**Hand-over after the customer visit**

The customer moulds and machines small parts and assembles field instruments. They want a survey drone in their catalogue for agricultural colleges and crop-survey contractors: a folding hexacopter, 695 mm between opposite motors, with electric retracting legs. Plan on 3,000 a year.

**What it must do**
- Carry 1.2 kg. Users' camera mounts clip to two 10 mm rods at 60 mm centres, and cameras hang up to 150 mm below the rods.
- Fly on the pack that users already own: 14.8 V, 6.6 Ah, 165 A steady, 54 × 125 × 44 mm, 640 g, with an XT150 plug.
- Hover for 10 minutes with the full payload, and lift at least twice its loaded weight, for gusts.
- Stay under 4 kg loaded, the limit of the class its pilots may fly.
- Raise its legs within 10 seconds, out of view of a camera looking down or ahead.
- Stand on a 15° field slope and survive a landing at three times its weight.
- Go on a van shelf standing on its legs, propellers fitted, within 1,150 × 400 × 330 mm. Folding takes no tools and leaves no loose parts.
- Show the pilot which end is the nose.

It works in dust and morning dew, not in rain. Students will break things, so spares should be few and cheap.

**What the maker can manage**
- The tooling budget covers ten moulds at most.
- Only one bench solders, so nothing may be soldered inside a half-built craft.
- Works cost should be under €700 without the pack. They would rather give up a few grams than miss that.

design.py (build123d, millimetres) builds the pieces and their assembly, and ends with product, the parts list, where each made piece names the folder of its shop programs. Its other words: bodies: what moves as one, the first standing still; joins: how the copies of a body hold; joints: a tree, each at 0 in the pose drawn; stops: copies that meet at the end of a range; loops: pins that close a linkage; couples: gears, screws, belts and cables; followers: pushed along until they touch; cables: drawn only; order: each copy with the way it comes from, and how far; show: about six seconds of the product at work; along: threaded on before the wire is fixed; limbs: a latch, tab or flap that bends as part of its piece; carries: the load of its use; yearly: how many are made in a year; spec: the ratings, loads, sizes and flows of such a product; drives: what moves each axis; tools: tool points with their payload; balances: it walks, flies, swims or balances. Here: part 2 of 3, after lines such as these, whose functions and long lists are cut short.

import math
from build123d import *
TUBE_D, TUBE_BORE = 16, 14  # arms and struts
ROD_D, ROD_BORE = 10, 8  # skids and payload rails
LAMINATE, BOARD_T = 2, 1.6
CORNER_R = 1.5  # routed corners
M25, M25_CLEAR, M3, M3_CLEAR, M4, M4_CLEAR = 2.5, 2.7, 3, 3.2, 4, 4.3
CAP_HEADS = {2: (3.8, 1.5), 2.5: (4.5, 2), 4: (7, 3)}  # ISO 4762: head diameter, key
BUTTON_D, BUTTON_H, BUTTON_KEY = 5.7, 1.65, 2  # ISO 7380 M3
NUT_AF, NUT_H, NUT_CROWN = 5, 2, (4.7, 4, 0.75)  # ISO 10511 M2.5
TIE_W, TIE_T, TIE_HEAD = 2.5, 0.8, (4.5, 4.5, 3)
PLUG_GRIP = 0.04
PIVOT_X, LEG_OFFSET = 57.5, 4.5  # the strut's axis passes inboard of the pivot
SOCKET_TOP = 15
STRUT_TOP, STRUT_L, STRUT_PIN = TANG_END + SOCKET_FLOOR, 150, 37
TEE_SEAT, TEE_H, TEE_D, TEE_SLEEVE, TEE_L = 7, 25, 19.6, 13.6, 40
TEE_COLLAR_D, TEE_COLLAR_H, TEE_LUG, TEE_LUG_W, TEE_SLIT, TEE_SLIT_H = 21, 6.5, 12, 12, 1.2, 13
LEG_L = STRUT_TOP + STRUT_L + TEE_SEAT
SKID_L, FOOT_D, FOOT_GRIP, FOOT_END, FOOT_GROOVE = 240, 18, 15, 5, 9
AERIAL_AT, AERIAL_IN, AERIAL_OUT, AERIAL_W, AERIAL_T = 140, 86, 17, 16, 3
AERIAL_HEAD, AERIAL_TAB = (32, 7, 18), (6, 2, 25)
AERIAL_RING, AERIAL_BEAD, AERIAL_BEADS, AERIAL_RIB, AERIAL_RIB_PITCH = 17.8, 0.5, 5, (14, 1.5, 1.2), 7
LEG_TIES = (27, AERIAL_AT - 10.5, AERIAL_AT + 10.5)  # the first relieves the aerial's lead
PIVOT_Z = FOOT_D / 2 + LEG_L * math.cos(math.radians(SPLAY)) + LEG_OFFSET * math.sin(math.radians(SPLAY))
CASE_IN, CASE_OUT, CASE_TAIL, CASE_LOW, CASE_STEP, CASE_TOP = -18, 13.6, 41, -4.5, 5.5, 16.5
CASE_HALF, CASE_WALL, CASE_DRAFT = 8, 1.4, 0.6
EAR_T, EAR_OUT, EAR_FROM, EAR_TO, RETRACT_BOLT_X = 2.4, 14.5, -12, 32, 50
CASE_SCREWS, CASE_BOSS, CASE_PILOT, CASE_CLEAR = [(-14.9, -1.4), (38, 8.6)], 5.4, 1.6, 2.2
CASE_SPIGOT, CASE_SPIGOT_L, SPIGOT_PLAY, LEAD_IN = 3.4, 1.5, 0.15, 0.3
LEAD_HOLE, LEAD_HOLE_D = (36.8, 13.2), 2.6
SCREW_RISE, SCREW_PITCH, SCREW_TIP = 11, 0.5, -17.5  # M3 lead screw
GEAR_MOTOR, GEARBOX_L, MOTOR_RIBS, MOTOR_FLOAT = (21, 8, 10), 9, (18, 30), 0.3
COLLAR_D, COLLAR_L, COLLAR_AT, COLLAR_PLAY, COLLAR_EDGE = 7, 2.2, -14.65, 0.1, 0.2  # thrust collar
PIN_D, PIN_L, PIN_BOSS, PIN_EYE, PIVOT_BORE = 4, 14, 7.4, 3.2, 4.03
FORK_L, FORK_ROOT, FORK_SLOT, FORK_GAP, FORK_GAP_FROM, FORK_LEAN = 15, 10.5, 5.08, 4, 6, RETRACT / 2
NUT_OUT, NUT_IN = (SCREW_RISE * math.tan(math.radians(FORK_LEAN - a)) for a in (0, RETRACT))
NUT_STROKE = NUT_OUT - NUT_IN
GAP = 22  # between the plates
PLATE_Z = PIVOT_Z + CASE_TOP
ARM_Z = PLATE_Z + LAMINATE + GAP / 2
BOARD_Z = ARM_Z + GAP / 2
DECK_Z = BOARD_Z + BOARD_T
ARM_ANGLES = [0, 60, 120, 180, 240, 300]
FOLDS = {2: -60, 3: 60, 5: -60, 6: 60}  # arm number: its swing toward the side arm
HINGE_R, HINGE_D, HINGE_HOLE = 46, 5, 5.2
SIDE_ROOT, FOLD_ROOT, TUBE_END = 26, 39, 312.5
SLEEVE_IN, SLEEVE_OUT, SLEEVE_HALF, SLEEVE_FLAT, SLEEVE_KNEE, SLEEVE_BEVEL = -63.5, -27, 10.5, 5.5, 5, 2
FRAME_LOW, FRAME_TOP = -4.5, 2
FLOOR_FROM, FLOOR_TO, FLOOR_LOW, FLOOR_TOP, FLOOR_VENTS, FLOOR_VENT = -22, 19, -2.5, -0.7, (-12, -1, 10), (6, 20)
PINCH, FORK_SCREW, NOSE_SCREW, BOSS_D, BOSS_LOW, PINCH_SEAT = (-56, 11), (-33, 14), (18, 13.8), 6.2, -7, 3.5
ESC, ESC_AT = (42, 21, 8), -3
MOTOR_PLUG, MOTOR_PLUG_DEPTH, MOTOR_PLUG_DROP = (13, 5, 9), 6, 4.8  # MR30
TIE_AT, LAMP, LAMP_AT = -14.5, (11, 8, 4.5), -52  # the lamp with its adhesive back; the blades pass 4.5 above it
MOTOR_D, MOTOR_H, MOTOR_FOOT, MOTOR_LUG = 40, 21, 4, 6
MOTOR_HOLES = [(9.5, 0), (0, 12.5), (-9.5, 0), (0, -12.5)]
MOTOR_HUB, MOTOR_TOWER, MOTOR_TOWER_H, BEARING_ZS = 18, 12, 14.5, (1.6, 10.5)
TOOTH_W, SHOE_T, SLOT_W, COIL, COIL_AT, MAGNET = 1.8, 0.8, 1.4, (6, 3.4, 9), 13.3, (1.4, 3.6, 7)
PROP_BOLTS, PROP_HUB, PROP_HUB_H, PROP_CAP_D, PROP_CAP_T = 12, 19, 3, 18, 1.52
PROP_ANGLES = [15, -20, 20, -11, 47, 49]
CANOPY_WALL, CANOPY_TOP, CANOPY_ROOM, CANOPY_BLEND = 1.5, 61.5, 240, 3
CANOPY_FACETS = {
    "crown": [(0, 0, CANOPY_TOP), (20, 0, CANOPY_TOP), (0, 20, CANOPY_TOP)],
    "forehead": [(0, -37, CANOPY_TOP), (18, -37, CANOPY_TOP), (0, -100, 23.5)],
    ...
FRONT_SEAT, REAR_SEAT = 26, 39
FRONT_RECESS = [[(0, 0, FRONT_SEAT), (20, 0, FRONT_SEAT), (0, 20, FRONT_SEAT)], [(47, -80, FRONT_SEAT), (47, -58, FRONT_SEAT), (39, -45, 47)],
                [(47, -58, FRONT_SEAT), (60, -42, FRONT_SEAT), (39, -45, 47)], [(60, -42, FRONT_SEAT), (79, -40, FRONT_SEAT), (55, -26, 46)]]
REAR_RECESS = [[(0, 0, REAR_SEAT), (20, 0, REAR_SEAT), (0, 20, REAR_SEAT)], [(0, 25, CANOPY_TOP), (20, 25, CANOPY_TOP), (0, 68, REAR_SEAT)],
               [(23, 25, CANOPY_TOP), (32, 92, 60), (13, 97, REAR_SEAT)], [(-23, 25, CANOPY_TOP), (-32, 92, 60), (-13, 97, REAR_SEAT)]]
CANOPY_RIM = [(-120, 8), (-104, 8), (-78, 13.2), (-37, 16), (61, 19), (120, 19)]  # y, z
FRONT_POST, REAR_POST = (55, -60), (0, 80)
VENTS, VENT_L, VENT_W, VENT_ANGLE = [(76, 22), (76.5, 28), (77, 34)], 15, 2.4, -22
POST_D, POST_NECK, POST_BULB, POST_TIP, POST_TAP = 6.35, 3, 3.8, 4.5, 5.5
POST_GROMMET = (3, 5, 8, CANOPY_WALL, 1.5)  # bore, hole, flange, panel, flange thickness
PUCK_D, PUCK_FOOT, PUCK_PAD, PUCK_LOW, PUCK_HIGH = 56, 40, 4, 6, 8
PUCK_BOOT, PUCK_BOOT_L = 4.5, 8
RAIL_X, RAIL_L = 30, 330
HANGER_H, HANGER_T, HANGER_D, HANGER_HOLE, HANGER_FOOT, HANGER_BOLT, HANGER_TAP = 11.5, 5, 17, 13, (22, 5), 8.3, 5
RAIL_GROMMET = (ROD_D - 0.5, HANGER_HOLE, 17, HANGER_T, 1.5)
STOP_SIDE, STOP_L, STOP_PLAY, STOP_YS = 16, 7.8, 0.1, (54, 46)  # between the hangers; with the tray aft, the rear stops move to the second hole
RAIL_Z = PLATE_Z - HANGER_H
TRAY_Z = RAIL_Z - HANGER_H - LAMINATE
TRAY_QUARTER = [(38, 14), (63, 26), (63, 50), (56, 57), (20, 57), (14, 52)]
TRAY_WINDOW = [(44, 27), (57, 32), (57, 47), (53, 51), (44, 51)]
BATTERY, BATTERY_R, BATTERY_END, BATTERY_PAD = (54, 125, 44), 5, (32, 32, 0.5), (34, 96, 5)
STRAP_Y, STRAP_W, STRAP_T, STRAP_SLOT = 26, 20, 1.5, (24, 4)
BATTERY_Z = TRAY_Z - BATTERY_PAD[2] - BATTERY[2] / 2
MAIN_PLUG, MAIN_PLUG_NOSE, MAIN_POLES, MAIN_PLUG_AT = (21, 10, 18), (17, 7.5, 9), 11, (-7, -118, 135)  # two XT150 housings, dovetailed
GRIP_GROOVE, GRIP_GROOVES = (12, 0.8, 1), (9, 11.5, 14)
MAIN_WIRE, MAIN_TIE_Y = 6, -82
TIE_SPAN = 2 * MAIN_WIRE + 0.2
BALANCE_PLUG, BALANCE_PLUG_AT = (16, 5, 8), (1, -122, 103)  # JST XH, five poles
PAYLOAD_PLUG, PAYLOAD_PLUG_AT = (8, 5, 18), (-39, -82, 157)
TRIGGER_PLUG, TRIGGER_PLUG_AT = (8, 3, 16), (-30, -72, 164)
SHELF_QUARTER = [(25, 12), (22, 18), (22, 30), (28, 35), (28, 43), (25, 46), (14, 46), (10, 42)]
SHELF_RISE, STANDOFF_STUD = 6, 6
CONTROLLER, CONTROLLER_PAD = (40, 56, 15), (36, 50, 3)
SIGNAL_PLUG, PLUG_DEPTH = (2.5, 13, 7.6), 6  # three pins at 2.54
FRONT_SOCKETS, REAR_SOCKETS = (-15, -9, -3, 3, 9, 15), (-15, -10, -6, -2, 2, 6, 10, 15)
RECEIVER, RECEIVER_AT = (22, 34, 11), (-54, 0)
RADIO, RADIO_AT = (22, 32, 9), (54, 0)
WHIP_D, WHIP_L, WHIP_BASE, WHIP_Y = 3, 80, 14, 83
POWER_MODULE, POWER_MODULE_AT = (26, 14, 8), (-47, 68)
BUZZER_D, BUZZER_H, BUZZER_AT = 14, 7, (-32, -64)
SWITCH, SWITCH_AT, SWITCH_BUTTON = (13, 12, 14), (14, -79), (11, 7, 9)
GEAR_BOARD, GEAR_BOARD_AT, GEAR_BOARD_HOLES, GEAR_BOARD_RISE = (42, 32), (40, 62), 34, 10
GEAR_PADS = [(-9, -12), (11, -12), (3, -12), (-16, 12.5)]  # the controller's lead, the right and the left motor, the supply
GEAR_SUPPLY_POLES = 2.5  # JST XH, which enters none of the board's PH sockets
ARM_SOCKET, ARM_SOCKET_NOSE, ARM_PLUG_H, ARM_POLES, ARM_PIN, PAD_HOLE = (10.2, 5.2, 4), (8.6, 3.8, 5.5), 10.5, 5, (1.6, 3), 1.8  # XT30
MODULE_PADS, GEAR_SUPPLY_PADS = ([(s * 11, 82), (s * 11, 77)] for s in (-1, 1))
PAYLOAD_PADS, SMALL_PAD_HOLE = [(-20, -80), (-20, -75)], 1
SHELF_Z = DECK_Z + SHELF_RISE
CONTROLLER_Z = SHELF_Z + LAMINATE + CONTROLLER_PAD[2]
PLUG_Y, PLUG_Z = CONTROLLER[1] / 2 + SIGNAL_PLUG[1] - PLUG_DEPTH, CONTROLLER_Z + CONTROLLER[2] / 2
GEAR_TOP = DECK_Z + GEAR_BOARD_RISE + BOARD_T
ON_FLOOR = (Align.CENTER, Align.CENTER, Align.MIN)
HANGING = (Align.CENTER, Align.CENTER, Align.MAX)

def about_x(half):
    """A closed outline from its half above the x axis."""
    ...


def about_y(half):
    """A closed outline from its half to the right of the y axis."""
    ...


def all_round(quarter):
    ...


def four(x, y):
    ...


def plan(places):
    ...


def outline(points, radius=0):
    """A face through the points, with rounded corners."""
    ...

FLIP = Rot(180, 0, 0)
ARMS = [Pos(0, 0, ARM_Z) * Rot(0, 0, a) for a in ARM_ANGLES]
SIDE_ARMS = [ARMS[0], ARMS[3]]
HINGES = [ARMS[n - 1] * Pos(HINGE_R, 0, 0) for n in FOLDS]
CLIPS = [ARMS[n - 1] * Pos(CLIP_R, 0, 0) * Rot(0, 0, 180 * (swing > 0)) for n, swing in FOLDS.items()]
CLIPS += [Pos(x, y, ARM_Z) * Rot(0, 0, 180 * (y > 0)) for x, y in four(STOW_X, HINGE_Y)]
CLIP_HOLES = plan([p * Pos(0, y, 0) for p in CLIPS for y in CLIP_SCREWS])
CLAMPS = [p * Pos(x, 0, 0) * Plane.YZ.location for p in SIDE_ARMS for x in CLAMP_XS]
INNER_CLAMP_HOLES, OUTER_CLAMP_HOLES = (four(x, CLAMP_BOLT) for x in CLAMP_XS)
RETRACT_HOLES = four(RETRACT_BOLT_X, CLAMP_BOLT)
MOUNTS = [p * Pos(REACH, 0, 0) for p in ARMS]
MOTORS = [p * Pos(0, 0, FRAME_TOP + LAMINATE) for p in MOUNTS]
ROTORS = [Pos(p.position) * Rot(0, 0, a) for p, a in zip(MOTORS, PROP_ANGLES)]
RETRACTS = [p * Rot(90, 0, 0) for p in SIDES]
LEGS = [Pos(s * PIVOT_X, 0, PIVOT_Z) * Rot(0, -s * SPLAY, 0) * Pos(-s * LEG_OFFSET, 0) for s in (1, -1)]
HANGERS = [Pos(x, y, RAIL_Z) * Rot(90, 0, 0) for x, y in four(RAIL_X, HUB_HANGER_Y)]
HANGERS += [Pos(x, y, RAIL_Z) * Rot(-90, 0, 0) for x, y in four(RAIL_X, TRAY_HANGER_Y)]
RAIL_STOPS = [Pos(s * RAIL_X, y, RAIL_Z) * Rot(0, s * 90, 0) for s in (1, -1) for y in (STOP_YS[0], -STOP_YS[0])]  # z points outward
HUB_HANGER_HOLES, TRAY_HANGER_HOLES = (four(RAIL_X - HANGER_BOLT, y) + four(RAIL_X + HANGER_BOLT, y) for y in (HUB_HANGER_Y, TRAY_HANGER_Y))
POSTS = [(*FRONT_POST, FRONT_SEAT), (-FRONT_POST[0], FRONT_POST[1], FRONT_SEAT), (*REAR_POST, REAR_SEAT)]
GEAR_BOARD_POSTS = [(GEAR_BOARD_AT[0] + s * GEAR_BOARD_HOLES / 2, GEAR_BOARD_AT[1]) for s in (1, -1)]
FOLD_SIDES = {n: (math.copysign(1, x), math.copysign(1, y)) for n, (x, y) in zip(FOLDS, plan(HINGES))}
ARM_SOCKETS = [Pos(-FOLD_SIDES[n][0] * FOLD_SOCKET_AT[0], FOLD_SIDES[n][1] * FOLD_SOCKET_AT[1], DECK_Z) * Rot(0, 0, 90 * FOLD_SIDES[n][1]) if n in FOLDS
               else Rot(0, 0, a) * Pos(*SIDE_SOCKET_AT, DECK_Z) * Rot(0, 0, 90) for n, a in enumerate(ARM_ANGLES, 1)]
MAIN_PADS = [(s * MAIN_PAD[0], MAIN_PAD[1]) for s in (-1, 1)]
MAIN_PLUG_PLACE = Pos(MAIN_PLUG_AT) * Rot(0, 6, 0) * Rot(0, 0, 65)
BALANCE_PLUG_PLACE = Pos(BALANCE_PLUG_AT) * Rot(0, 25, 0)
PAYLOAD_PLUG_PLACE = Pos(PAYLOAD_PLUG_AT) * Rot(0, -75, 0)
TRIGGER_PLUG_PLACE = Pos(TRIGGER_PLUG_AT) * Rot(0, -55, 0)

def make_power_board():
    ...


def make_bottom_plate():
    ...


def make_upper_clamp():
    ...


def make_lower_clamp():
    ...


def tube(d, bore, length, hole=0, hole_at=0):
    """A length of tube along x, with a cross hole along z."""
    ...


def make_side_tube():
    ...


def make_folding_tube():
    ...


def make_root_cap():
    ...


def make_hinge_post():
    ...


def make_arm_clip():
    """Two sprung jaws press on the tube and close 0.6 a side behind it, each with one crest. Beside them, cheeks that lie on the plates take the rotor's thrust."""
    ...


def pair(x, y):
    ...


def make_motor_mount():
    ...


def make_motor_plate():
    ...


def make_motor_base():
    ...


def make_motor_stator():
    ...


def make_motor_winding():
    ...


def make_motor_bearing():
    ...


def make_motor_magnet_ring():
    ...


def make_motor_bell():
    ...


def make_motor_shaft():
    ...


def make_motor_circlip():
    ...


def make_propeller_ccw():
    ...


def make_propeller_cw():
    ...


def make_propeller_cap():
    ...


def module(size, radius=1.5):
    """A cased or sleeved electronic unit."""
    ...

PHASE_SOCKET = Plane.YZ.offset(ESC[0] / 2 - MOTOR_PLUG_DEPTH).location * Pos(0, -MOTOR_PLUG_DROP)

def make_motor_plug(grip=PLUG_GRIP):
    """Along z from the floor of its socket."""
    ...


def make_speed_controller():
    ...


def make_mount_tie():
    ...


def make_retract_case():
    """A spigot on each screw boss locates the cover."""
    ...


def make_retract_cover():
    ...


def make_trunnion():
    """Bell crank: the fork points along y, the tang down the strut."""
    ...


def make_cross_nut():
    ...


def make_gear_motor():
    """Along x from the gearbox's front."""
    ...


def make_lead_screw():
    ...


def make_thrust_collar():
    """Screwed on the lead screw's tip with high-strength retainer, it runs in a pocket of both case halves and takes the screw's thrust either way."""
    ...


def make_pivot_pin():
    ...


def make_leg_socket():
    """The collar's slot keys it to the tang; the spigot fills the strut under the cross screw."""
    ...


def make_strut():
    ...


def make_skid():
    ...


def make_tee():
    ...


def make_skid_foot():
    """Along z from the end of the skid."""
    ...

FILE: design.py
def make_paddle_aerial():
    """It lies behind the strut, whose axis is z, and points to -x; its ribbed ring slides on the strut."""
    behind = (Align.CENTER, Align.MIN, Align.CENTER)
    with BuildPart() as aerial:
        with BuildSketch(Plane.XZ.offset(-TUBE_D / 2 - 2)):
            with Locations((-AERIAL_IN / 2, 0)):
                RectangleRounded(AERIAL_IN, AERIAL_W, 3)
        extrude(amount=-AERIAL_T)
        with BuildSketch(Plane.XZ.offset(-TUBE_D / 2)):
            with Locations((AERIAL_OUT - AERIAL_HEAD[0] / 2, 0)):
                RectangleRounded(AERIAL_HEAD[0], AERIAL_HEAD[2], 3)
        extrude(amount=-AERIAL_HEAD[1])
        with Locations((0, TUBE_D / 2)):
            Box(*AERIAL_TAB, align=behind)
        with Locations(*[(AERIAL_OUT - AERIAL_HEAD[0], TUBE_D / 2 + 2, k * AERIAL_RIB_PITCH) for k in (-1, 0, 1)]):
            Box(2 * AERIAL_RIB[0], *AERIAL_RIB[1:], align=(Align.CENTER, Align.MAX, Align.CENTER))
        Cylinder(AERIAL_RING / 2, AERIAL_W)
        with Locations(*[(0, 0, AERIAL_W * ((k + 0.5) / AERIAL_BEADS - 0.5)) for k in range(AERIAL_BEADS)]):
            Cylinder(AERIAL_RING / 2 + AERIAL_BEAD, AERIAL_W / AERIAL_BEADS / 2)
        Cylinder(TUBE_D / 2 + 0.05, AERIAL_HEAD[2], mode=Mode.SUBTRACT)
    return aerial.part


def make_aerial_tie():
    back = TUBE_D / 2 + AERIAL_TAB[1]
    with BuildPart() as tie:
        for grow, mode in ((TIE_T, Mode.ADD), (0, Mode.SUBTRACT)):
            with BuildSketch():
                Circle(TUBE_D / 2 + grow)
                tangent = Vector(TUBE_D / 2 + grow - 0.01, 0).rotate(Axis.Z, 33)
                add(outline(about_y([(tangent.X, tangent.Y), (AERIAL_TAB[0] / 2 + grow / 2, back + grow)])))
            extrude(amount=TIE_W / 2, both=True, mode=mode)
        with Locations((0, back + TIE_T / 2)):
            Box(TIE_HEAD[0], TIE_HEAD[2], TIE_W + 0.4, align=(Align.CENTER, Align.MIN, Align.CENTER))
    return tie.part


def tied_section():
    """What a tie holds against a plate: two battery leads side by side, or the whip aerial's base."""
    with BuildSketch(mode=Mode.PRIVATE) as held:
        Rectangle(TIE_SPAN, MAIN_WIRE, align=(Align.CENTER, Align.MIN))
        fillet(held.vertices().group_by(Axis.Y)[-1], MAIN_WIRE / 2)
    return held.sketch


def plate_tie(plate):
    """Through two holes of a plate that lies under z = 0."""
    with BuildPart() as tie:
        with BuildSketch(Plane.XZ) as loop:
            add(tied_section())
            Rectangle(TIE_SPAN, plate, align=(Align.CENTER, Align.MAX))
            inside = loop.sketch_local
            offset(amount=TIE_T)
            add(inside, mode=Mode.SUBTRACT)
        extrude(amount=TIE_W / 2, both=True)
        with Locations((0, 0, MAIN_WIRE)):
            Box(*TIE_HEAD, align=ON_FLOOR)
    return tie.part


def make_whip_aerial():
    """From the middle of its base; it points aft, clear of the plates."""
    with BuildPart() as whip:
        with BuildSketch(Plane.XZ):
            add(tied_section())
        extrude(amount=WHIP_BASE / 2, both=True)
        with Locations(Pos(0, WHIP_BASE / 2, MAIN_WIRE / 2) * Rot(-90, 0, 0)):
            Cylinder(WHIP_D / 2, WHIP_L, align=ON_FLOOR)
        fillet(whip.edges().sort_by(Axis.Y)[-1], WHIP_D / 3)
    return whip.part


# Rails and battery

def make_rail():
    """Drilled alike at both ends for the stops' screws, level, where bending strains it least."""
    bare = tube(ROD_D, ROD_BORE, RAIL_L)
    with BuildPart() as rail:
        add(bare)
        with Locations(*[(RAIL_L / 2 + s * y, 0) for y in STOP_YS for s in (1, -1)]):
            Cylinder(M25_CLEAR / 2, 2 * ROD_D, rotation=(90, 0, 0), mode=Mode.SUBTRACT)
    return rail.part


def make_rail_stop():
    """The rail passes along y, the screw that pins it along z."""
    with BuildPart() as stop:
        Box(STOP_SIDE, STOP_L, STOP_SIDE)
        chamfer(stop.edges().filter_by(Axis.Y), 1)
        Cylinder((ROD_D + STOP_PLAY) / 2, 2 * STOP_L, rotation=(90, 0, 0), mode=Mode.SUBTRACT)
        Cylinder(M25_CLEAR / 2, 2 * STOP_SIDE, mode=Mode.SUBTRACT)
    return stop.part


def make_hanger():
    with BuildPart() as hanger:
        with BuildSketch() as ring:
            Circle(HANGER_D / 2)
            with Locations((0, HANGER_H)):
                Rectangle(*HANGER_FOOT, align=(Align.CENTER, Align.MAX))
            fillet(ring.vertices().filter_by(lambda v: 0 < v.Y < HANGER_H and abs(v.X) < HANGER_D / 2), 1.3)
            Circle(HANGER_HOLE / 2, mode=Mode.SUBTRACT)
        extrude(amount=HANGER_T / 2, both=True)
        with Locations(*[Pos(s * HANGER_BOLT, HANGER_H) * Rot(-90, 0, 0) for s in (1, -1)]):
            Hole(M25 / 2, HANGER_TAP)
    return hanger.part


def grommet(bore, hole, flange, panel, lip):
    """The panel's outer face lies on z = 0."""
    with BuildPart() as ring:
        with Locations((0, 0, lip / 2), (0, 0, -panel - lip / 2)):
            Cylinder(flange / 2, lip)
        fillet(ring.edges(), 0.4 * lip)
        Cylinder(hole / 2, panel, align=HANGING)
        Hole(bore / 2)
        fillet(ring.edges().filter_by(GeomType.CIRCLE).filter_by(lambda e: abs(e.radius - bore / 2) < 0.01), 0.2 * lip)
    return ring.part


def make_battery_tray():
    with BuildPart() as tray:
        with BuildSketch():
            add(outline(all_round(TRAY_QUARTER), 2 * CORNER_R))
            for sx, sy in four(1, 1):
                add(outline([(sx * x, sy * y) for x, y in TRAY_WINDOW], CORNER_R), mode=Mode.SUBTRACT)
            with Locations(*four((BATTERY[0] + STRAP_SLOT[1]) / 2, STRAP_Y)):
                SlotOverall(*STRAP_SLOT, rotation=90, mode=Mode.SUBTRACT)
            with Locations(*TRAY_HANGER_HOLES):
                Circle(M25_CLEAR / 2, mode=Mode.SUBTRACT)
        extrude(amount=LAMINATE)
    return tray.part


def pad(size):
    with BuildPart() as foam:
        with BuildSketch():
            RectangleRounded(size[0], size[1], 2 * CORNER_R)
        extrude(amount=size[2])
    return foam.part


def make_battery_pad():
    return pad(BATTERY_PAD)


def make_battery():
    with BuildPart() as pack:
        Box(*BATTERY)
        fillet(pack.edges(), BATTERY_R)
        for side in (1, -1):  # the shrink sleeve leaves the ends open
            with BuildSketch(Plane.XZ.offset(side * BATTERY[1] / 2)):
                RectangleRounded(BATTERY_END[0], BATTERY_END[1], BATTERY_R)
            extrude(amount=-side * BATTERY_END[2], mode=Mode.SUBTRACT)
    return pack.part


def make_battery_strap():
    """Round the battery and over the tray, from the battery's middle."""
    high = BATTERY[2] + BATTERY_PAD[2] + LAMINATE
    with BuildPart() as strap:
        with BuildSketch(Plane.XZ) as loop:
            with Locations((0, -BATTERY[2] / 2)):
                Rectangle(BATTERY[0], high, align=(Align.CENTER, Align.MIN))
            inside = fillet(loop.vertices().group_by(Axis.Y)[0], BATTERY_R)
            offset(amount=STRAP_T)
            add(inside, mode=Mode.SUBTRACT)
        extrude(amount=STRAP_W / 2, both=True)
    return strap.part


def keyed(size, grip=0):
    """The section of a plug that goes in one way only."""
    x, y = size[0] / 2, (size[1] + grip) / 2
    return outline(about_x([(-x, y), (x - y / 2, y), (x, y / 2)]))


def plug_housing(side):
    """Above or below z = 0, with grooves for the fingers."""
    with BuildPart(mode=Mode.PRIVATE) as housing:
        extrude(keyed(MAIN_PLUG), amount=side * MAIN_PLUG[2])
        with Locations(*[(0, s * MAIN_PLUG[1] / 2, side * z) for s in (1, -1) for z in GRIP_GROOVES]):
            Box(*GRIP_GROOVE, mode=Mode.SUBTRACT)
    return housing.part


def make_main_plug():
    with BuildPart() as plug:
        add(plug_housing(1))
        extrude(keyed(MAIN_PLUG_NOSE), amount=MAIN_PLUG_NOSE[2], mode=Mode.SUBTRACT)
    return plug.part


def make_battery_plug():
    with BuildPart() as plug:
        add(plug_housing(-1))
        extrude(keyed(MAIN_PLUG_NOSE, PLUG_GRIP), amount=MAIN_PLUG_NOSE[2])
        chamfer(plug.edges().group_by(Axis.Z)[-1], 0.5)
    return plug.part


def make_arm_socket():
    with BuildPart() as socket:
        extrude(keyed(ARM_SOCKET), amount=ARM_SOCKET[2])
        extrude(keyed(ARM_SOCKET_NOSE, PLUG_GRIP), amount=ARM_SOCKET[2] + ARM_SOCKET_NOSE[2])
        chamfer(socket.edges().group_by(Axis.Z)[-1], LEAD_IN)
        with GridLocations(ARM_POLES, 0, 2, 1):
            Cylinder(ARM_PIN[0] / 2, ARM_PIN[1], align=HANGING)
    return socket.part


def make_arm_plug():
    with BuildPart() as plug:
        extrude(keyed(ARM_SOCKET), amount=ARM_PLUG_H)
        extrude(keyed(ARM_SOCKET_NOSE), amount=ARM_SOCKET_NOSE[2], mode=Mode.SUBTRACT)
    return plug.part


# Canopy

def facet_plane(corners, inside, inset):
    """The plane through three corners, facing away from the point inside and moved in by inset."""
    a, b, c = map(Vector, corners)
    normal = (b - a).cross(c - a).normalized()
    return Plane(a, z_dir=normal if normal.dot(a - Vector(inside)) > 0 else -normal).offset(-inset)


def faceted(facets, inside, inset):
    """The room within the facets, with blended creases."""
    with BuildPart(mode=Mode.PRIVATE) as block:
        Box(CANOPY_ROOM, CANOPY_ROOM, CANOPY_ROOM / 3, align=ON_FLOOR)
        for corners in facets:
            split(bisect_by=facet_plane(corners, inside, CANOPY_BLEND), keep=Keep.BOTTOM)
        offset(amount=CANOPY_BLEND - inset, kind=Kind.ARC)
    return block.part


def canopy_body(inset=0):
    """The canopy as a solid; with an inset, the room under it."""
    right = list(CANOPY_FACETS.values())
    left = [[(-x, y, z) for x, y, z in corners] for corners in right if corners[0][0]]
    with BuildPart(mode=Mode.PRIVATE) as dome:
        add(faceted(right + left, (0, 0, 0), inset))
        recess = faceted(FRONT_RECESS, (*FRONT_POST, FRONT_SEAT + 5), -inset)
        add([recess, recess.mirror(Plane.YZ), faceted(REAR_RECESS, (*REAR_POST, REAR_SEAT + 5), -inset)], mode=Mode.SUBTRACT)
    return dome.part


def under_rim(rise=0):
    """All that lies below the canopy's rim."""
    with BuildPart(mode=Mode.PRIVATE) as below:
        with BuildSketch(Plane.YZ):
            rim = [(y, z + rise) for y, z in CANOPY_RIM]
            add(outline([(-CANOPY_ROOM, -CANOPY_TOP), (-CANOPY_ROOM, rim[0][1]), *rim[1:-1], (CANOPY_ROOM, rim[-1][1]), (CANOPY_ROOM, -CANOPY_TOP)]))
        extrude(amount=CANOPY_ROOM, both=True)
    return below.part


def make_canopy():
    with BuildPart() as canopy:
        add(canopy_body())
        add(canopy_body(CANOPY_WALL), mode=Mode.SUBTRACT)
        add(under_rim(), mode=Mode.SUBTRACT)
        with BuildSketch():
            for side in (1, -1):
                with Locations(*[(side * x, y) for x, y in VENTS]):
                    SlotOverall(VENT_L, VENT_W, rotation=side * VENT_ANGLE)
            with Locations(*[p[:2] for p in POSTS]):
                Circle(POST_GROMMET[1] / 2)
        extrude(amount=CANOPY_TOP, mode=Mode.SUBTRACT)
    return canopy.part


def post_profile(seat):
    """Radius and height, from the foot to the tip; the grommet snaps over the bulb into the neck."""
    shoulder = seat - GAP / 2 - BOARD_T - CANOPY_WALL - POST_GROMMET[4]
    neck = shoulder + CANOPY_WALL + 2 * POST_GROMMET[4]
    return [(POST_D / 2, 0), (POST_D / 2, shoulder), (POST_NECK / 2, shoulder), (POST_NECK / 2, neck), (POST_BULB / 2, neck + 1),
            (POST_BULB / 2, neck + 1.8), (POST_NECK / 4, neck + POST_TIP)]


def canopy_post(seat):
    profile = post_profile(seat)
    with BuildPart() as post:
        with BuildSketch(Plane.XZ):
            add(outline([(0, 0), *profile, (0, profile[-1][1])]))
        revolve()
        Cylinder(M25 / 2, POST_TAP, align=ON_FLOOR, mode=Mode.SUBTRACT)
    return post.part


def make_front_post():
    return canopy_post(FRONT_SEAT)


def make_rear_post():
    return canopy_post(REAR_SEAT)


def make_puck_pad():
    with BuildPart() as foam:
        Cylinder(PUCK_FOOT / 2, PUCK_PAD, align=ON_FLOOR)
    return foam.part


BOOT = Pos(0, -PUCK_D / 2, PUCK_LOW - 0.5) * Rot(90, 0, 0)


def make_puck_base():
    with BuildPart() as base:
        Cone(PUCK_FOOT / 2, PUCK_D / 2, PUCK_LOW - 1, align=ON_FLOOR)
        with Locations((0, 0, PUCK_LOW)):
            Cylinder(PUCK_D / 2, 1, align=HANGING)
        with Locations(BOOT):
            Cylinder(PUCK_BOOT / 2, PUCK_BOOT_L)  # the cable's strain relief
        chamfer(base.edges().sort_by(Axis.Y)[0], 0.7)
    return base.part


def make_puck_dome():
    with BuildPart() as dome:
        with BuildSketch(Plane.XZ):
            Ellipse(PUCK_D / 2, PUCK_HIGH)
            Rectangle(PUCK_D, PUCK_D, align=Align.MIN, mode=Mode.INTERSECT)
        revolve()
        with Locations(Pos(0, 0, -PUCK_LOW) * BOOT):
            Cylinder(PUCK_BOOT / 2, PUCK_BOOT_L, mode=Mode.SUBTRACT)
    return dome.part


# Avionics

def make_controller_shelf():
    with BuildPart() as shelf:
        with BuildSketch():
            add(outline(all_round(SHELF_QUARTER), CORNER_R))
            with Locations(*plan(HINGES)):
                Circle(M25_CLEAR / 2, mode=Mode.SUBTRACT)
        extrude(amount=LAMINATE)
    return shelf.part


def make_controller_pad():
    return pad(CONTROLLER_PAD)


SOCKETS = [Pos(x, -CONTROLLER[1] / 2, CONTROLLER[2] / 2) * Rot(0, 0, 180) for x in FRONT_SOCKETS] + [Pos(x, CONTROLLER[1] / 2, CONTROLLER[2] / 2) for x in REAR_SOCKETS]


def make_signal_plug(grip=PLUG_GRIP):
    """Along y from the mouth of its socket."""
    with BuildPart() as plug:
        with BuildSketch(Plane.XZ.offset(PLUG_DEPTH)):
            add(keyed((SIGNAL_PLUG[2], SIGNAL_PLUG[0]), grip), rotation=90)
        extrude(amount=-SIGNAL_PLUG[1])
    return plug.part


def make_flight_controller():
    case, plug = module(CONTROLLER, 3), make_signal_plug(0)
    with BuildPart() as controller:
        add(case)
        with Locations(*SOCKETS):
            add(plug, mode=Mode.SUBTRACT)
    return controller.part


def make_retract_board():
    with BuildPart() as board:
        with BuildSketch():
            RectangleRounded(*GEAR_BOARD, CORNER_R)
            with GridLocations(GEAR_BOARD_HOLES, 0, 2, 1):
                Circle(M25_CLEAR / 2, mode=Mode.SUBTRACT)
        extrude(amount=BOARD_T)
    return board.part


def make_buzzer():
    with BuildPart() as buzzer:
        Cylinder(BUZZER_D / 2, BUZZER_H, align=ON_FLOOR)
        with Locations((0, 0, BUZZER_H)):
            Hole(1, 2)
    return buzzer.part


def make_safety_switch():
    """It hangs under the top board, with its lit button toward the nose."""
    with BuildPart() as switch:
        Box(*SWITCH, align=HANGING)
        with BuildSketch(Plane.XZ.offset(SWITCH[1] / 2)):
            with Locations((0, SWITCH_BUTTON[1] / 2 + 0.5 - SWITCH[2])):
                SlotOverall(*SWITCH_BUTTON[:2])
        extrude(amount=SWITCH_BUTTON[2])
        fillet(switch.edges().group_by(Axis.Y)[0], 1)
    return switch.part


# Fasteners

def cap_screw(d, length):
    head, key = CAP_HEADS[d]
    with BuildPart() as screw:
        Cylinder(head / 2, d, align=ON_FLOOR)
        Cylinder(d / 2, length, align=HANGING)
        chamfer([screw.edges().sort_by(Axis.Z)[k] for k in (0, -1)], d / 10)
        with BuildSketch(Plane.XY.offset(d)):
            RegularPolygon(key / 2, 6, major_radius=False)
        extrude(amount=-0.55 * d, mode=Mode.SUBTRACT)
    return screw.part


def button_screw(length):
    with BuildPart() as screw:
        with BuildSketch(Plane.XZ):
            with BuildLine():
                Polyline((1.3, BUTTON_H), (0, BUTTON_H), (0, -length), (M3 / 2 - 0.35, -length), (M3 / 2, 0.35 - length), (M3 / 2, 0), (BUTTON_D / 2, 0), (BUTTON_D / 2, 0.25))
                RadiusArc((1.3, BUTTON_H), (BUTTON_D / 2, 0.25), M3)
            make_face()
        revolve()
        with BuildSketch(Plane.XY.offset(BUTTON_H)):
            RegularPolygon(BUTTON_KEY / 2, 6, major_radius=False)
        extrude(amount=-1.1, mode=Mode.SUBTRACT)
    return screw.part


def hexagon(height, stud=0):
    """An M2.5 nut or standoff; with a stud, male below and female above."""
    with BuildPart() as piece:
        with BuildSketch():
            RegularPolygon(NUT_AF / 2, 6, major_radius=False)
        extrude(amount=height)
        with Locations((0, 0, height)):
            Hole(M25 / 2, height - bool(stud))
        if stud:
            Cylinder(M25 / 2, stud, align=HANGING)
    return piece.part


def make_nut():
    foot, top, height = NUT_CROWN
    body = hexagon(NUT_H)
    with BuildPart() as nut:
        add(body)
        with Locations((0, 0, NUT_H)):
            Cone(foot / 2, top / 2, height, align=ON_FLOOR)
        Hole(M25 / 2)
    return nut.part


# Places of the smaller copies

def at(spots, z, turn=Location()):
    return [Pos(x, y, z) * turn for x, y in spots]


def on(places, *spots):
    return [place * spot for place in places for spot in spots]


SEATS = [Pos(x, y, ARM_Z + z) for x, y, z in POSTS]
TEES = on(LEGS, Pos(0, 0, -LEG_L))
PROP_SEATS = on(ROTORS, Pos(0, 0, MOTOR_H))
GEAR_MOTORS = on(RETRACTS, Pos(CASE_OUT, SCREW_RISE))
CROWN_Z = ARM_Z + CANOPY_TOP

if __name__ == "__main__":
    side_tube, folding_tube, strut, skid, rail = make_side_tube(), make_folding_tube(), make_strut(), make_skid(), make_rail()
    upper_clamp, lower_clamp, root_cap, hinge_post, arm_clip = make_upper_clamp(), make_lower_clamp(), make_root_cap(), make_hinge_post(), make_arm_clip()
    motor_mount, motor_plate, mount_tie = make_motor_mount(), make_motor_plate(), make_mount_tie()
    speed_controller, arm_lamp, motor_plug, arm_socket, arm_plug = make_speed_controller(), module(LAMP), make_motor_plug(), make_arm_socket(), make_arm_plug()
    motor_base, motor_stator, motor_winding, motor_bearing = make_motor_base(), make_motor_stator(), make_motor_winding(), make_motor_bearing()
    motor_bell, motor_magnet_ring, motor_shaft, motor_circlip = make_motor_bell(), make_motor_magnet_ring(), make_motor_shaft(), make_motor_circlip()
    propeller_ccw, propeller_cw, propeller_cap = make_propeller_ccw(), make_propeller_cw(), make_propeller_cap()
    retract_case, retract_cover, trunnion, cross_nut = make_retract_case(), make_retract_cover(), make_trunnion(), make_cross_nut()
    gear_motor, lead_screw, thrust_collar, pivot_pin = make_gear_motor(), make_lead_screw(), make_thrust_collar(), make_pivot_pin()
    leg_socket, tee, skid_foot, paddle_aerial, aerial_tie = make_leg_socket(), make_tee(), make_skid_foot(), make_paddle_aerial(), make_aerial_tie()
    hanger, rail_grommet, rail_stop, battery_strap = make_hanger(), grommet(*RAIL_GROMMET), make_rail_stop(), make_battery_strap()
    front_post, canopy_grommet, signal_plug = make_front_post(), grommet(*POST_GROMMET), make_signal_plug()
    m25 = {length: cap_screw(M25, length) for length in (6, 8, 10, 12, 18, 20)}
    m2x12, m4x10, m3x6, m3x8 = cap_screw(2, 12), cap_screw(M4, 10), button_screw(6), button_screw(8)
    nut, shelf_standoff, board_standoff = make_nut(), hexagon(SHELF_RISE, STANDOFF_STUD), hexagon(GEAR_BOARD_RISE)

    assembly = Compound(children=[
        Pos(0, 0, PLATE_Z) * make_bottom_plate(),  # Bottom plate-1
        Pos(0, 0, BOARD_Z) * make_power_board(),  # Power board-1
        *[p * upper_clamp for p in CLAMPS],  # Upper clamp
        *[p * lower_clamp for p in on(CLAMPS, FLIP)],  # Lower clamp
        *[p * side_tube for p in on(SIDE_ARMS, Pos(SIDE_ROOT, 0))],  # Side tube
        *[p * folding_tube for p in on(HINGES, Pos(FOLD_ROOT - HINGE_R, 0))],  # Folding tube
        *[p * root_cap for p in HINGES],  # Root cap
        *[p * hinge_post for p in HINGES],  # Hinge post
        *[p * arm_clip for p in CLIPS],  # Arm clip
        *[p * m25[8] for p in at(CLIP_HOLES, PLATE_Z, FLIP) + at(CLIP_HOLES, DECK_Z)],  # Clip screw
        *[p * m25[6] for p in at(plan(HINGES), PLATE_Z, FLIP)],  # Hinge screw
        *[p * m25[18] for p in at(INNER_CLAMP_HOLES, PLATE_Z, FLIP)],  # Inner clamp screw
        *[p * m25[20] for p in at(OUTER_CLAMP_HOLES, PLATE_Z - EAR_T, FLIP)],  # Outer clamp screw
        *[p * m25[6] for p in at(INNER_CLAMP_HOLES + OUTER_CLAMP_HOLES, DECK_Z)],  # Board screw
        *[p * motor_mount for p in MOUNTS[:1] + MOUNTS[3:]],  # Motor mount
        *[p * motor_mount for p in MOUNTS[1:3]],  # Rear motor mount
        *[p * m25[10] for p in on(MOUNTS, *at(pair(*PINCH), PINCH_SEAT))],  # Pinch screw
        *[p * m25[8] for p in on(MOTORS, *at(pair(*NOSE_SCREW) + pair(*FORK_SCREW), 0))],  # Plate screw
        *[p * motor_plate for p in on(MOUNTS, Pos(0, 0, FRAME_TOP))],  # Motor plate
        *[p * m3x6 for p in on(MOUNTS, *at(MOTOR_HOLES, FRAME_TOP, FLIP))],  # Motor screw
        *[p * motor_base for p in MOTORS],  # Motor base
        *[p * motor_stator for p in MOTORS],  # Motor stator
        *[p * motor_winding for p in MOTORS],  # Motor winding
        *[p * motor_bearing for p in on(MOTORS, *[Pos(0, 0, z) for z in BEARING_ZS])],  # Motor bearing
        *[p * motor_bell for p in ROTORS],  # Motor bell
        *[p * motor_magnet_ring for p in ROTORS],  # Motor magnet ring
        *[p * motor_shaft for p in ROTORS],  # Motor shaft
        *[p * motor_circlip for p in ROTORS],  # Motor circlip
        *[p * propeller_ccw for p in PROP_SEATS[::2]],  # Propeller CCW
        *[p * propeller_cw for p in PROP_SEATS[1::2]],  # Propeller CW
        *[p * propeller_cap for p in on(PROP_SEATS, Pos(0, 0, PROP_HUB_H))],  # Propeller cap
        *[p * m3x8 for p in on(PROP_SEATS, *[Pos(s * PROP_BOLTS / 2, 0, PROP_HUB_H + PROP_CAP_T) for s in (1, -1)])],  # Propeller screw
        *[p * speed_controller for p in on(MOUNTS, Pos(ESC_AT, 0, FLOOR_LOW))],  # Speed controller
        *[p * motor_plug for p in on(MOUNTS, Pos(ESC_AT, 0, FLOOR_LOW) * PHASE_SOCKET)],  # Motor plug
        *[p * arm_socket for p in ARM_SOCKETS],  # Arm socket
        *[p * arm_plug for p in on(ARM_SOCKETS, Pos(0, 0, ARM_SOCKET[2]))],  # Arm plug
        *[p * mount_tie for p in on(MOUNTS, Pos(TIE_AT, 0))],  # Mount tie
        *[p * arm_lamp for p in on(MOUNTS, Pos(LAMP_AT, 0, SLEEVE_HALF))],  # Arm lamp
        *[p * retract_case for p in RETRACTS],  # Retract case
        *[p * retract_cover for p in RETRACTS],  # Retract cover
        *[p * m2x12 for p in on(RETRACTS, *at(CASE_SCREWS, -CASE_HALF, FLIP))],  # Case screw
        *[p * gear_motor for p in GEAR_MOTORS],  # Gear motor
        *[p * lead_screw for p in GEAR_MOTORS],  # Lead screw
        *[p * thrust_collar for p in on(RETRACTS, Pos(COLLAR_AT, SCREW_RISE) * Rot(0, 90, 0))],  # Thrust collar
        *[p * cross_nut for p in on(RETRACTS, Pos(NUT_OUT, SCREW_RISE))],  # Cross nut
        *[p * trunnion for p in on(RETRACTS, Rot(0, 0, -FORK_LEAN))],  # Trunnion
        *[p * pivot_pin for p in on(RETRACTS, Pos(0, 0, -PIN_L / 2))],  # Pivot pin
        *[p * m25[8] for p in at(RETRACT_HOLES, PLATE_Z - EAR_T, FLIP)],  # Retract screw
        *[p * nut for p in at(RETRACT_HOLES, PLATE_Z + LAMINATE) + on(LEGS, Pos(0, TUBE_D / 2, -STRUT_PIN) * Rot(-90, 0, 0)) + on(RAIL_STOPS, Pos(0, 0, -STOP_SIDE / 2) * FLIP)],  # Nut
        *[p * leg_socket for p in LEGS],  # Leg socket
        *[p * m4x10 for p in on(LEGS, Pos(0, 0, -STRUT_TOP) * FLIP)],  # Tang screw
        *[p * strut for p in on(LEGS, Pos(0, 0, -STRUT_TOP) * Rot(0, 90, 0) * Rot(90, 0, 0))],  # Strut
        *[p * m25[20] for p in on(LEGS, Pos(0, -TUBE_D / 2, -STRUT_PIN) * Rot(90, 0, 0))],  # Strut screw
        *[p * tee for p in TEES],  # Tee
        *[p * m25[12] for p in on(TEES, Pos(TEE_LUG_W / 2, TEE_LUG, TEE_H - TEE_COLLAR_H / 2) * Rot(0, 90, 0))],  # Tee screw
        *[p * skid for p in on(TEES, Pos(0, -SKID_L / 2) * Rot(0, 0, 90))],  # Skid
        *[p * skid_foot for p in on(TEES, *[Rot(a, 0, 0) * Pos(0, 0, SKID_L / 2) for a in (90, -90)])],  # Skid foot
        *[p * Pos(0, 0, -AERIAL_AT) * Rot(0, a, 0) * paddle_aerial for p, a in zip(LEGS, (0, 180))],  # Paddle aerial
        *[p * aerial_tie for p in on(LEGS, *[Pos(0, 0, -z) for z in LEG_TIES])],  # Aerial tie
        *[p * hanger for p in HANGERS],  # Hanger
        *[p * rail_grommet for p in on(HANGERS, Pos(0, 0, HANGER_T / 2))],  # Rail grommet
        *[p * m25[6] for p in at(HUB_HANGER_HOLES, PLATE_Z + LAMINATE) + at(TRAY_HANGER_HOLES, TRAY_Z, FLIP)],  # Hanger screw
        *[Pos(x, -RAIL_L / 2, RAIL_Z) * Rot(0, 0, 90) * rail for x in (RAIL_X, -RAIL_X)],  # Rail
        *[p * rail_stop for p in RAIL_STOPS],  # Rail stop
        *[p * m25[20] for p in on(RAIL_STOPS, Pos(0, 0, STOP_SIDE / 2))],  # Stop screw
        Pos(0, 0, TRAY_Z) * make_battery_tray(),  # Battery tray-1
        Pos(0, 0, TRAY_Z - BATTERY_PAD[2]) * make_battery_pad(),  # Battery pad-1
        Pos(0, 0, BATTERY_Z) * make_battery(),  # Battery-1
        *[p * battery_strap for p in at(pair(0, STRAP_Y), BATTERY_Z)],  # Battery strap
        MAIN_PLUG_PLACE * make_main_plug(),  # Main plug-1
        MAIN_PLUG_PLACE * make_battery_plug(),  # Battery plug-1

        BALANCE_PLUG_PLACE * Pos(0, 0, -BALANCE_PLUG[2] / 2) * module(BALANCE_PLUG, 0.6),  # Balance plug-1
        PAYLOAD_PLUG_PLACE * Pos(0, 0, -PAYLOAD_PLUG[2] / 2) * module(PAYLOAD_PLUG, 0.6),  # Payload plug-1
        TRIGGER_PLUG_PLACE * Pos(0, 0, -TRIGGER_PLUG[2] / 2) * module(TRIGGER_PLUG, 0.6),  # Trigger plug-1
        Pos(0, MAIN_TIE_Y, BOARD_Z) * FLIP * plate_tie(BOARD_T),  # Lead tie-1
        Pos(0, WHIP_Y, PLATE_Z + LAMINATE) * make_whip_aerial(),  # Whip aerial-1
        Pos(0, WHIP_Y, PLATE_Z + LAMINATE) * plate_tie(LAMINATE),  # Whip tie-1
        *[p * shelf_standoff for p in at(plan(HINGES), DECK_Z)],  # Shelf standoff
        Pos(0, 0, SHELF_Z) * make_controller_shelf(),  # Controller shelf-1
        *[p * m25[6] for p in at(plan(HINGES), SHELF_Z + LAMINATE)],  # Shelf screw
        Pos(0, 0, SHELF_Z + LAMINATE) * make_controller_pad(),  # Controller pad-1
        Pos(0, 0, CONTROLLER_Z) * make_flight_controller(),  # Flight controller-1
        *[Pos(0, 0, CONTROLLER_Z) * p * signal_plug for p in SOCKETS],  # Signal plug
        Pos(*RECEIVER_AT, DECK_Z) * module(RECEIVER),  # Receiver-1
        Pos(*RADIO_AT, DECK_Z) * module(RADIO),  # Telemetry radio-1
        Pos(*POWER_MODULE_AT, DECK_Z) * module(POWER_MODULE),  # Power module-1
        Pos(*BUZZER_AT, DECK_Z) * make_buzzer(),  # Buzzer-1
        Pos(*SWITCH_AT, BOARD_Z) * make_safety_switch(),  # Safety switch-1
        *[p * board_standoff for p in at(GEAR_BOARD_POSTS, DECK_Z)],  # Board standoff
        Pos(*GEAR_BOARD_AT, DECK_Z + GEAR_BOARD_RISE) * make_retract_board(),  # Retract board-1
        *[p * m25[6] for p in at(GEAR_BOARD_POSTS, BOARD_Z, FLIP) + at(GEAR_BOARD_POSTS, DECK_Z + GEAR_BOARD_RISE + BOARD_T)],  # Standoff screw
        *[p * front_post for p in at(plan(SEATS[:2]), DECK_Z)],  # Front post
        Pos(*REAR_POST, DECK_Z) * make_rear_post(),  # Rear post-1
        *[p * m25[6] for p in at(plan(SEATS), BOARD_Z, FLIP)],  # Post screw
        *[p * canopy_grommet for p in SEATS],  # Canopy grommet
        Pos(0, 0, ARM_Z) * make_canopy(),  # Canopy-1
        Pos(0, 0, CROWN_Z) * make_puck_pad(),  # Puck pad-1
        Pos(0, 0, CROWN_Z + PUCK_PAD) * make_puck_base(),  # GNSS base-1
        Pos(0, 0, CROWN_Z + PUCK_PAD + PUCK_LOW) * make_puck_dome(),  # GNSS dome-1
    ])


# Names of the copies, arm by arm and leg by leg

def copies(name, first, last=None):
    first, last = (first, last) if last else (1, first)
    return [f"{name}-{n}" for n in range(first, last + 1)]


def share(name, each, n):
    return copies(name, each * (n - 1) + 1, each * n)


def named(n, *names):
    return [f"{name}-{n}" for name in names]


def spot(place, *point):
    return [round(v, 3) for v in (place * Pos(*point)).position]


def way(place, *direction):
    return [round(v, 5) for v in (place * Pos(*direction)).position - place.position]


def put(names, direction, travel=30):
    return {"put": names, "from": direction, "travel": travel}


UP, DOWN, FORE, AFT = [0, 0, 1], [0, 0, -1], [0, -1, 0], [0, 1, 0]
SIX, TWO = range(1, 7), {1: "right", 2: "left"}
FOLD_NO = {n: k for k, n in enumerate(FOLDS, 1)}
ARM_BODY = {n: f"arm {n}" if n in FOLDS else "frame" for n in SIX}
TUBE_OF = {1: "Side tube-1", 4: "Side tube-2", **{n: f"Folding tube-{k}" for n, k in FOLD_NO.items()}}
MOUNT_OF = dict(zip(SIX, ["Motor mount-1", *copies("Rear motor mount", 2), *copies("Motor mount", 2, 4)]))
PROP_OF = {n: f"Propeller {'CCW' if n % 2 else 'CW'}-{(n + 1) // 2}" for n in SIX}
STATOR_OF = {n: named(n, "Motor base", "Motor stator", "Motor winding") + share("Motor bearing", 2, n) for n in SIX}
BELL_OF = {n: named(n, "Motor bell", "Motor magnet ring", "Motor shaft", "Motor circlip") for n in SIX}
FEATHERED = {f"rotor {n}": (arm - prop + 90) % 180 - 90 for n, arm, prop in zip(SIX, ARM_ANGLES, PROP_ANGLES)}  # blades along their arms
JAWS = [(f"clip {k} {jaw} jaw", k, s) for k in range(1, len(CLIPS) + 1) for jaw, s in (("upper", 1), ("lower", -1))]
SCREW_TURN = -360 * NUT_STROKE / SCREW_PITCH


# Harness

RED, BLACK, WHITE, GREY = "red plastic", "black rubber", "white plastic", "grey plastic"
ARM_WIRE, PHASE_WIRE, GNSS_WIRE, PAYLOAD_WIRE, SIGNAL_WIRE, FINE_WIRE = 2.8, 2.3, 2.4, 1.8, 1.3, 1
WIRE_SPREAD = 4.4  # either side of the hinge post


def route(body, *points, place=Location()):
    return [(body, Vector(spot(place, *p))) for p in points]


def lead(d, finish, stops):
    """A cable along a polyline whose corners are rounded as widely as the straights allow."""
    points = [p for _, p in stops]
    legs = [b - a for a, b in zip(points, points[1:])]
    turns = [0, *(math.tan(math.radians(a.get_angle(b)) / 2) + 0.01 for a, b in zip(legs, legs[1:])), 0]
    radii = [min(0.96 * leg.length / (turns[k] + turns[k + 1] + 0.001), 8 * d) for k, leg in enumerate(legs)]
    through = [(stops[0][0], points[0], legs[0])]
    for k in range(1, len(legs)):
        back = turns[k] * min(radii[k - 1], radii[k])
        for p, leg in ((points[k] - legs[k - 1].normalized() * back, legs[k - 1]), (points[k] + legs[k].normalized() * back, legs[k])):
            if min((p - through[-1][1]).length, (p - points[-1]).length) > 1:
                through.append((stops[k][0], p, leg))
    through.append((stops[-1][0], points[-1], legs[-1]))
    return {"d": d, "finish": finish, "through": [[b, [round(v, 2) for v in p], [round(v, 3) for v in t.normalized()]] for b, p, t in through]}


def supply_run(n, s):
    """One pole's way from inside the arm, between the plates and up through a window to its plug."""
    arm, socket = ARMS[n - 1], ARM_SOCKETS[n - 1]
    plug_top = ARM_SOCKET[2] + ARM_PLUG_H
    arch = DECK_Z - ARM_Z + plug_top + 9
    if n in FOLDS:
        sx, sy = FOLD_SIDES[n]
        y, z = sx * sy * s * WIRE_SPREAD, 3 + 2 * sx  # the two leads that cross lie one above the other
        hub = [(10 - 2 * s, 19 + 1.6 * s, z), (-34, 20 + 1.6 * s, z), (-60, 27.5 + 1.6 * s, 1), (-60, 27.5 + 1.6 * s, arch)]
        stops = route(ARM_BODY[n], (70, y, 0), (FOLD_ROOT + 2, y, 0), place=arm) + route("frame", *[(sx * x, sy * y, ARM_Z + z) for x, y, z in hub])
    else:
        stops = route("frame", (60, 2 * s, 0), (19 + 1.6 * s, 2 * s, 2), (17 + 1.6 * s, 15 + s, 8.6), (1.6 * s - 1, 32 + s, 8.6), (1.6 * s - 1, 65 + 1.6 * s, 5), (1.6 * s - 1, 65 + 1.6 * s, arch), place=arm)
    return stops + route("frame", (s * ARM_POLES / 2, 0, plug_top + 9), (s * ARM_POLES / 2, 0, plug_top), place=socket)


def arm_leads(n):
    arm, tip, body = ARMS[n - 1], MOUNTS[n - 1], ARM_BODY[n]
    esc_in, esc_z = ESC_AT - ESC[0] / 2, FLOOR_LOW - ESC[2] / 2
    hand = math.prod(FOLD_SIDES.get(n, (1, 1)))
    leads = []
    for s, finish in ((1, RED), (-1, BLACK)):
        y = hand * s * 2.4
        leads.append(lead(ARM_WIRE, finish, route(body, (esc_in, y, esc_z + 1.5), (-30, y, -3), (-70, y, -3), place=tip) + supply_run(n, s)))
    x = dict(zip((3, 4, 5, 6, 1, 2), REAR_SOCKETS[1:]))[n]
    stops = route(body, (esc_in, 0, esc_z + 1), (-30, 0, -5), (-70, 0, -5), place=tip)
    stops += route(body, (70, 3.6, -4.2), (FOLD_ROOT - 3, 3.6, -4.2), place=arm) if n in FOLDS else route(body, (SIDE_ROOT - 6, 0, -5), place=arm)
    stops += route("frame", (22, 0, -6), place=arm) if n in (2, 3) else route("frame", (0.5 * x, -14, ARM_Z - 2)) if n in FOLDS else []
    rise = 0.35 * x + math.copysign(3.3, x) - 1  # either side of the side arm's pair
    stops += route("frame", (0.5 * x, 23, ARM_Z - 8), (rise, 58, ARM_Z - 6), (rise, 58, PLUG_Z), (x, 44, PLUG_Z), (x, PLUG_Y, PLUG_Z))
    leads.append(lead(SIGNAL_WIRE, WHITE, stops))
    plug_x, plug_z = ESC_AT + ESC[0] / 2 + MOTOR_PLUG[2] - MOTOR_PLUG_DEPTH, FLOOR_LOW - MOTOR_PLUG_DROP - 1
    for y in (-2.4, 0, 2.4):
        leads.append(lead(PHASE_WIRE, BLACK, route(body, (plug_x, y, plug_z), (30.8, y, plug_z - 4), (30.8, y, 5), (19, y, 5), (COIL_AT + 1.5, y, 8.6), place=tip)))
    lamp_z = SLEEVE_HALF + LAMP[2] / 2
    for k, finish in enumerate((GREY, BLACK)):
        x, y = -41 - 1.1 * k, 1.1 * k
        leads.append(lead(FINE_WIRE, finish, route(body, (esc_in, 9 - y, -8), (x, 12, -9 - y), (x, 12, lamp_z - 1), (x, y, lamp_z - 0.5), (LAMP_AT + LAMP[0] / 2, y, lamp_z - 0.5), place=tip)))
    return leads


def leg_leads(n):
    """The aerial's lead hangs wholly behind the plane in which the leg swings."""
    s, leg = 3 - 2 * n, LEGS[n - 1]
    port = RECEIVER_AT[0] + 3 + 2 * s
    coax = route("frame", (port, RECEIVER[1] / 2, DECK_Z + 5), (port, 30, DECK_Z + 5), (port, 30, ARM_Z - 6))
    if s > 0:
        coax += route("frame", (-38, 16, ARM_Z - 6), (0, 16, ARM_Z - 3), (50, 17, ARM_Z - 3))
    coax += route("frame", (s * 64, 19.5, ARM_Z - 0.5), (s * 88, 19.5, ARM_Z), (s * 104, 22, PLATE_Z - 4), (s * 103, 23, PLATE_Z - 30), (s * 84, 24, PLATE_Z - 40))
    coax += route(f"{TWO[n]} leg", (s * 10, 18, -SOCKET_TOP), (0, 9, -SOCKET_TOP), (0, 9, -STRUT_PIN + 6), (s * 6, 7, -STRUT_PIN), (s * 6, 7, 34 - AERIAL_AT), (s * 7, 12, 20 - AERIAL_AT), (s * 7, 12, AERIAL_HEAD[2] / 2 - AERIAL_AT), place=leg)
    hole_x, hole_z = s * (PIVOT_X + LEAD_HOLE[0]), PIVOT_Z + LEAD_HOLE[1]
    pad_x, pad_y = gear_pad(n)
    twin = [(s * (PIVOT_X + CASE_OUT + GEAR_MOTOR[0]), -2, hole_z), (hole_x, 2, hole_z), (hole_x, 18, hole_z), (hole_x, 18, ARM_Z - 2.8), (s * 62, 19.5, ARM_Z - 2.8)]
    if s < 0:
        twin += [(-44, 19.5, ARM_Z - 9.8), (38, 19.5, ARM_Z - 9.8)]
    twin += [(50 + 2 * s, 30, ARM_Z - 6), (50 + 2 * s, 31, GEAR_TOP + 12), (pad_x, pad_y, GEAR_TOP + 12)]
    cores = [lead(FINE_WIRE, finish, route("frame", *twin, place=Pos(0.4 * k, 0, 0.4 * k)) + route("frame", (pad_x + k, pad_y, GEAR_TOP))) for k, finish in ((1, RED), (-1, BLACK))]
    return [lead(SIGNAL_WIRE, GREY, coax), *cores]


def gear_pad(k):
    return GEAR_BOARD_AT[0] + GEAR_PADS[k][0], GEAR_BOARD_AT[1] + GEAR_PADS[k][1]


def hub_leads():
    front, low = -BATTERY[1] / 2 + BATTERY_END[2], DECK_Z + 4
    floor, roof = PLATE_Z + LAMINATE + MAIN_WIRE / 2, BOARD_Z - MAIN_WIRE / 2
    leads = []
    for s, finish, (x, y) in zip((-1, 1), (RED, BLACK), MAIN_PADS):
        pole, end, tied = s * MAIN_POLES / 2, MAIN_PLUG[2], s * (TIE_SPAN - MAIN_WIRE) / 2
        leads.append(lead(MAIN_WIRE, finish, route("frame", (x, y, BOARD_Z), (x, y, floor), (tied, -46, floor), (tied, MAIN_TIE_Y + 8, roof), (tied, MAIN_TIE_Y - 8, roof), (5 + 3.4 * s, -120, ARM_Z - 8))
                          + route("frame", (pole, 0, end + 18), (pole, 0, end), place=MAIN_PLUG_PLACE)))
        leads.append(lead(MAIN_WIRE, finish, route("frame", (12 * s, front, BATTERY_Z - 11), (15 * s, -82, BATTERY_Z - 11), (15 * s, -82, 98))
                          + route("frame", (pole, 0, -end - 20), (pole, 0, -end), place=MAIN_PLUG_PLACE)))
    for x, finish in zip((-5, -2.5, 0, 2.5, 5), (RED, WHITE, "green plastic", WHITE, BLACK)):
        leads.append(lead(SIGNAL_WIRE, finish, route("frame", (x + 2, front, BATTERY_Z - 12), (x + 9, -108, BATTERY_Z - 14))
                          + route("frame", (x, 0, 14), (x, 0, BALANCE_PLUG[2] / 2), place=BALANCE_PLUG_PLACE)))
    for s, (x, y) in zip((1, -1), PAYLOAD_PADS):
        leads.append(lead(PAYLOAD_WIRE, BLACK, route("frame", (x, y, BOARD_Z), (x + s, y, ARM_Z), (x + s, -96 - s, ARM_Z), (-36, -104 - s, ARM_Z - 2), (-62, -96 - s, PLATE_Z - 12))
                          + route("frame", (0, -s, 26), (0, -s, PAYLOAD_PLUG[2] / 2), place=PAYLOAD_PLUG_PLACE)))
    receiver, buzzer, gnss, trigger, switch, radio = ((x, -PLUG_Y, PLUG_Z) for x in FRONT_SOCKETS)
    supply, gear = ((REAR_SOCKETS[k], PLUG_Y, PLUG_Z) for k in (0, -1))
    puck = CROWN_Z + PUCK_PAD + BOOT.position.Z
    leads.append(lead(GNSS_WIRE, GREY, route("frame", (0, -(PUCK_D + PUCK_BOOT_L) / 2, puck), (-3, -44, puck - 2), (-4, -104, ARM_Z + 27), (-5, -116, ARM_Z + 9), (-8, -104, ARM_Z), (-10, -88, ARM_Z + 2),
                                             (-9, -64, ARM_Z + 2), (-6, -64, PLUG_Z), (gnss[0], -48, PLUG_Z), gnss)))
    runs = [[receiver, (receiver[0], -43, PLUG_Z), (-34, -43, PLUG_Z - 2), (RECEIVER_AT[0] + 4, -30, low), (RECEIVER_AT[0] + 4, -RECEIVER[1] / 2, low)],
            [radio, (radio[0], -43, PLUG_Z), (32, -43, PLUG_Z - 2), (RADIO_AT[0] - 4, -30, low + 1), (RADIO_AT[0] - 4, -RADIO[1] / 2, low + 1)],
            [buzzer, (buzzer[0], -50, PLUG_Z), (-15, BUZZER_AT[1], low), (BUZZER_AT[0] + BUZZER_D / 2, BUZZER_AT[1], low)],
            [supply, (supply[0], 43, PLUG_Z), (POWER_MODULE_AT[0], 50, low), (POWER_MODULE_AT[0], POWER_MODULE_AT[1] - POWER_MODULE[1] / 2, low)],
            [switch, (switch[0], -62, PLUG_Z), (switch[0], -62, BOARD_Z - 7), (SWITCH_AT[0] - 4, SWITCH_AT[1] + SWITCH[1] / 2, BOARD_Z - 7)],
            [trigger, (trigger[0], -48, PLUG_Z), (-3.5, -58, PLUG_Z - 6), (-3.5, -69, PLUG_Z - 8), (-12.5, -69, low), (-12.5, -69, ARM_Z - 4), (-16, -100, ARM_Z - 4), (-44, -104, PLATE_Z - 2),
             spot(TRIGGER_PLUG_PLACE, 0, 0, 24), spot(TRIGGER_PLUG_PLACE, 0, 0, TRIGGER_PLUG[2] / 2)],
            [gear, (gear[0], 42, PLUG_Z), (gear[0] + 5, 46, GEAR_TOP + 13), (*gear_pad(0), GEAR_TOP + 13), (*gear_pad(0), GEAR_TOP)],
            [(RADIO_AT[0] - 9, RADIO[1] / 2, low), (RADIO_AT[0] - 9, 66, low), (8, 66, low), (8, 62, floor), (0, 66, floor), (0, WHIP_Y - WHIP_BASE / 2, floor)]]
    for k, ((x, y), feed) in enumerate(zip(MODULE_PADS, GEAR_SUPPLY_PADS)):
        side, pin = (POWER_MODULE_AT[0] + POWER_MODULE[0] / 2, POWER_MODULE_AT[1] + 5 - 3 * k, low + 1), (gear_pad(3)[0] + (k - 0.5) * GEAR_SUPPLY_POLES, gear_pad(3)[1])
        runs += [[side, (side[0] + 8, side[1], low + 1), (x, y, low + 1), (x, y, DECK_Z)], [(*feed, DECK_Z), (*feed, GEAR_TOP + 9 + 2 * k), (*pin, GEAR_TOP + 18 + 2 * k), (*pin, GEAR_TOP)]]
    return leads + [lead(SIGNAL_WIRE, BLACK, route("frame", *points)) for points in runs]


# Order of assembly

def retract_steps(n):
    out = way(RETRACTS[n - 1], 0, 0, -1)
    inward = way(RETRACTS[n - 1], -1, 0, 0)
    drive = [{"put": named(n, "Gear motor", "Lead screw")}, put([f"Cross nut-{n}"], inward), put([f"Thrust collar-{n}"], inward),
             put([f"Trunnion-{n}"], way(RETRACTS[n - 1] * Rot(0, 0, -FORK_LEAN), 0, -1, 0))]
    return [{"group": f"retract drive {n}", "steps": drive},
            {"group": f"retract {n}", "steps": [{"put": [f"Retract case-{n}"]}, put([f"@retract drive {n}"], out), put([f"Pivot pin-{n}"], out),
                                                put([f"Retract cover-{n}"], out), put(share("Case screw", 2, n), out)]},
            put([f"@retract {n}"], DOWN)]
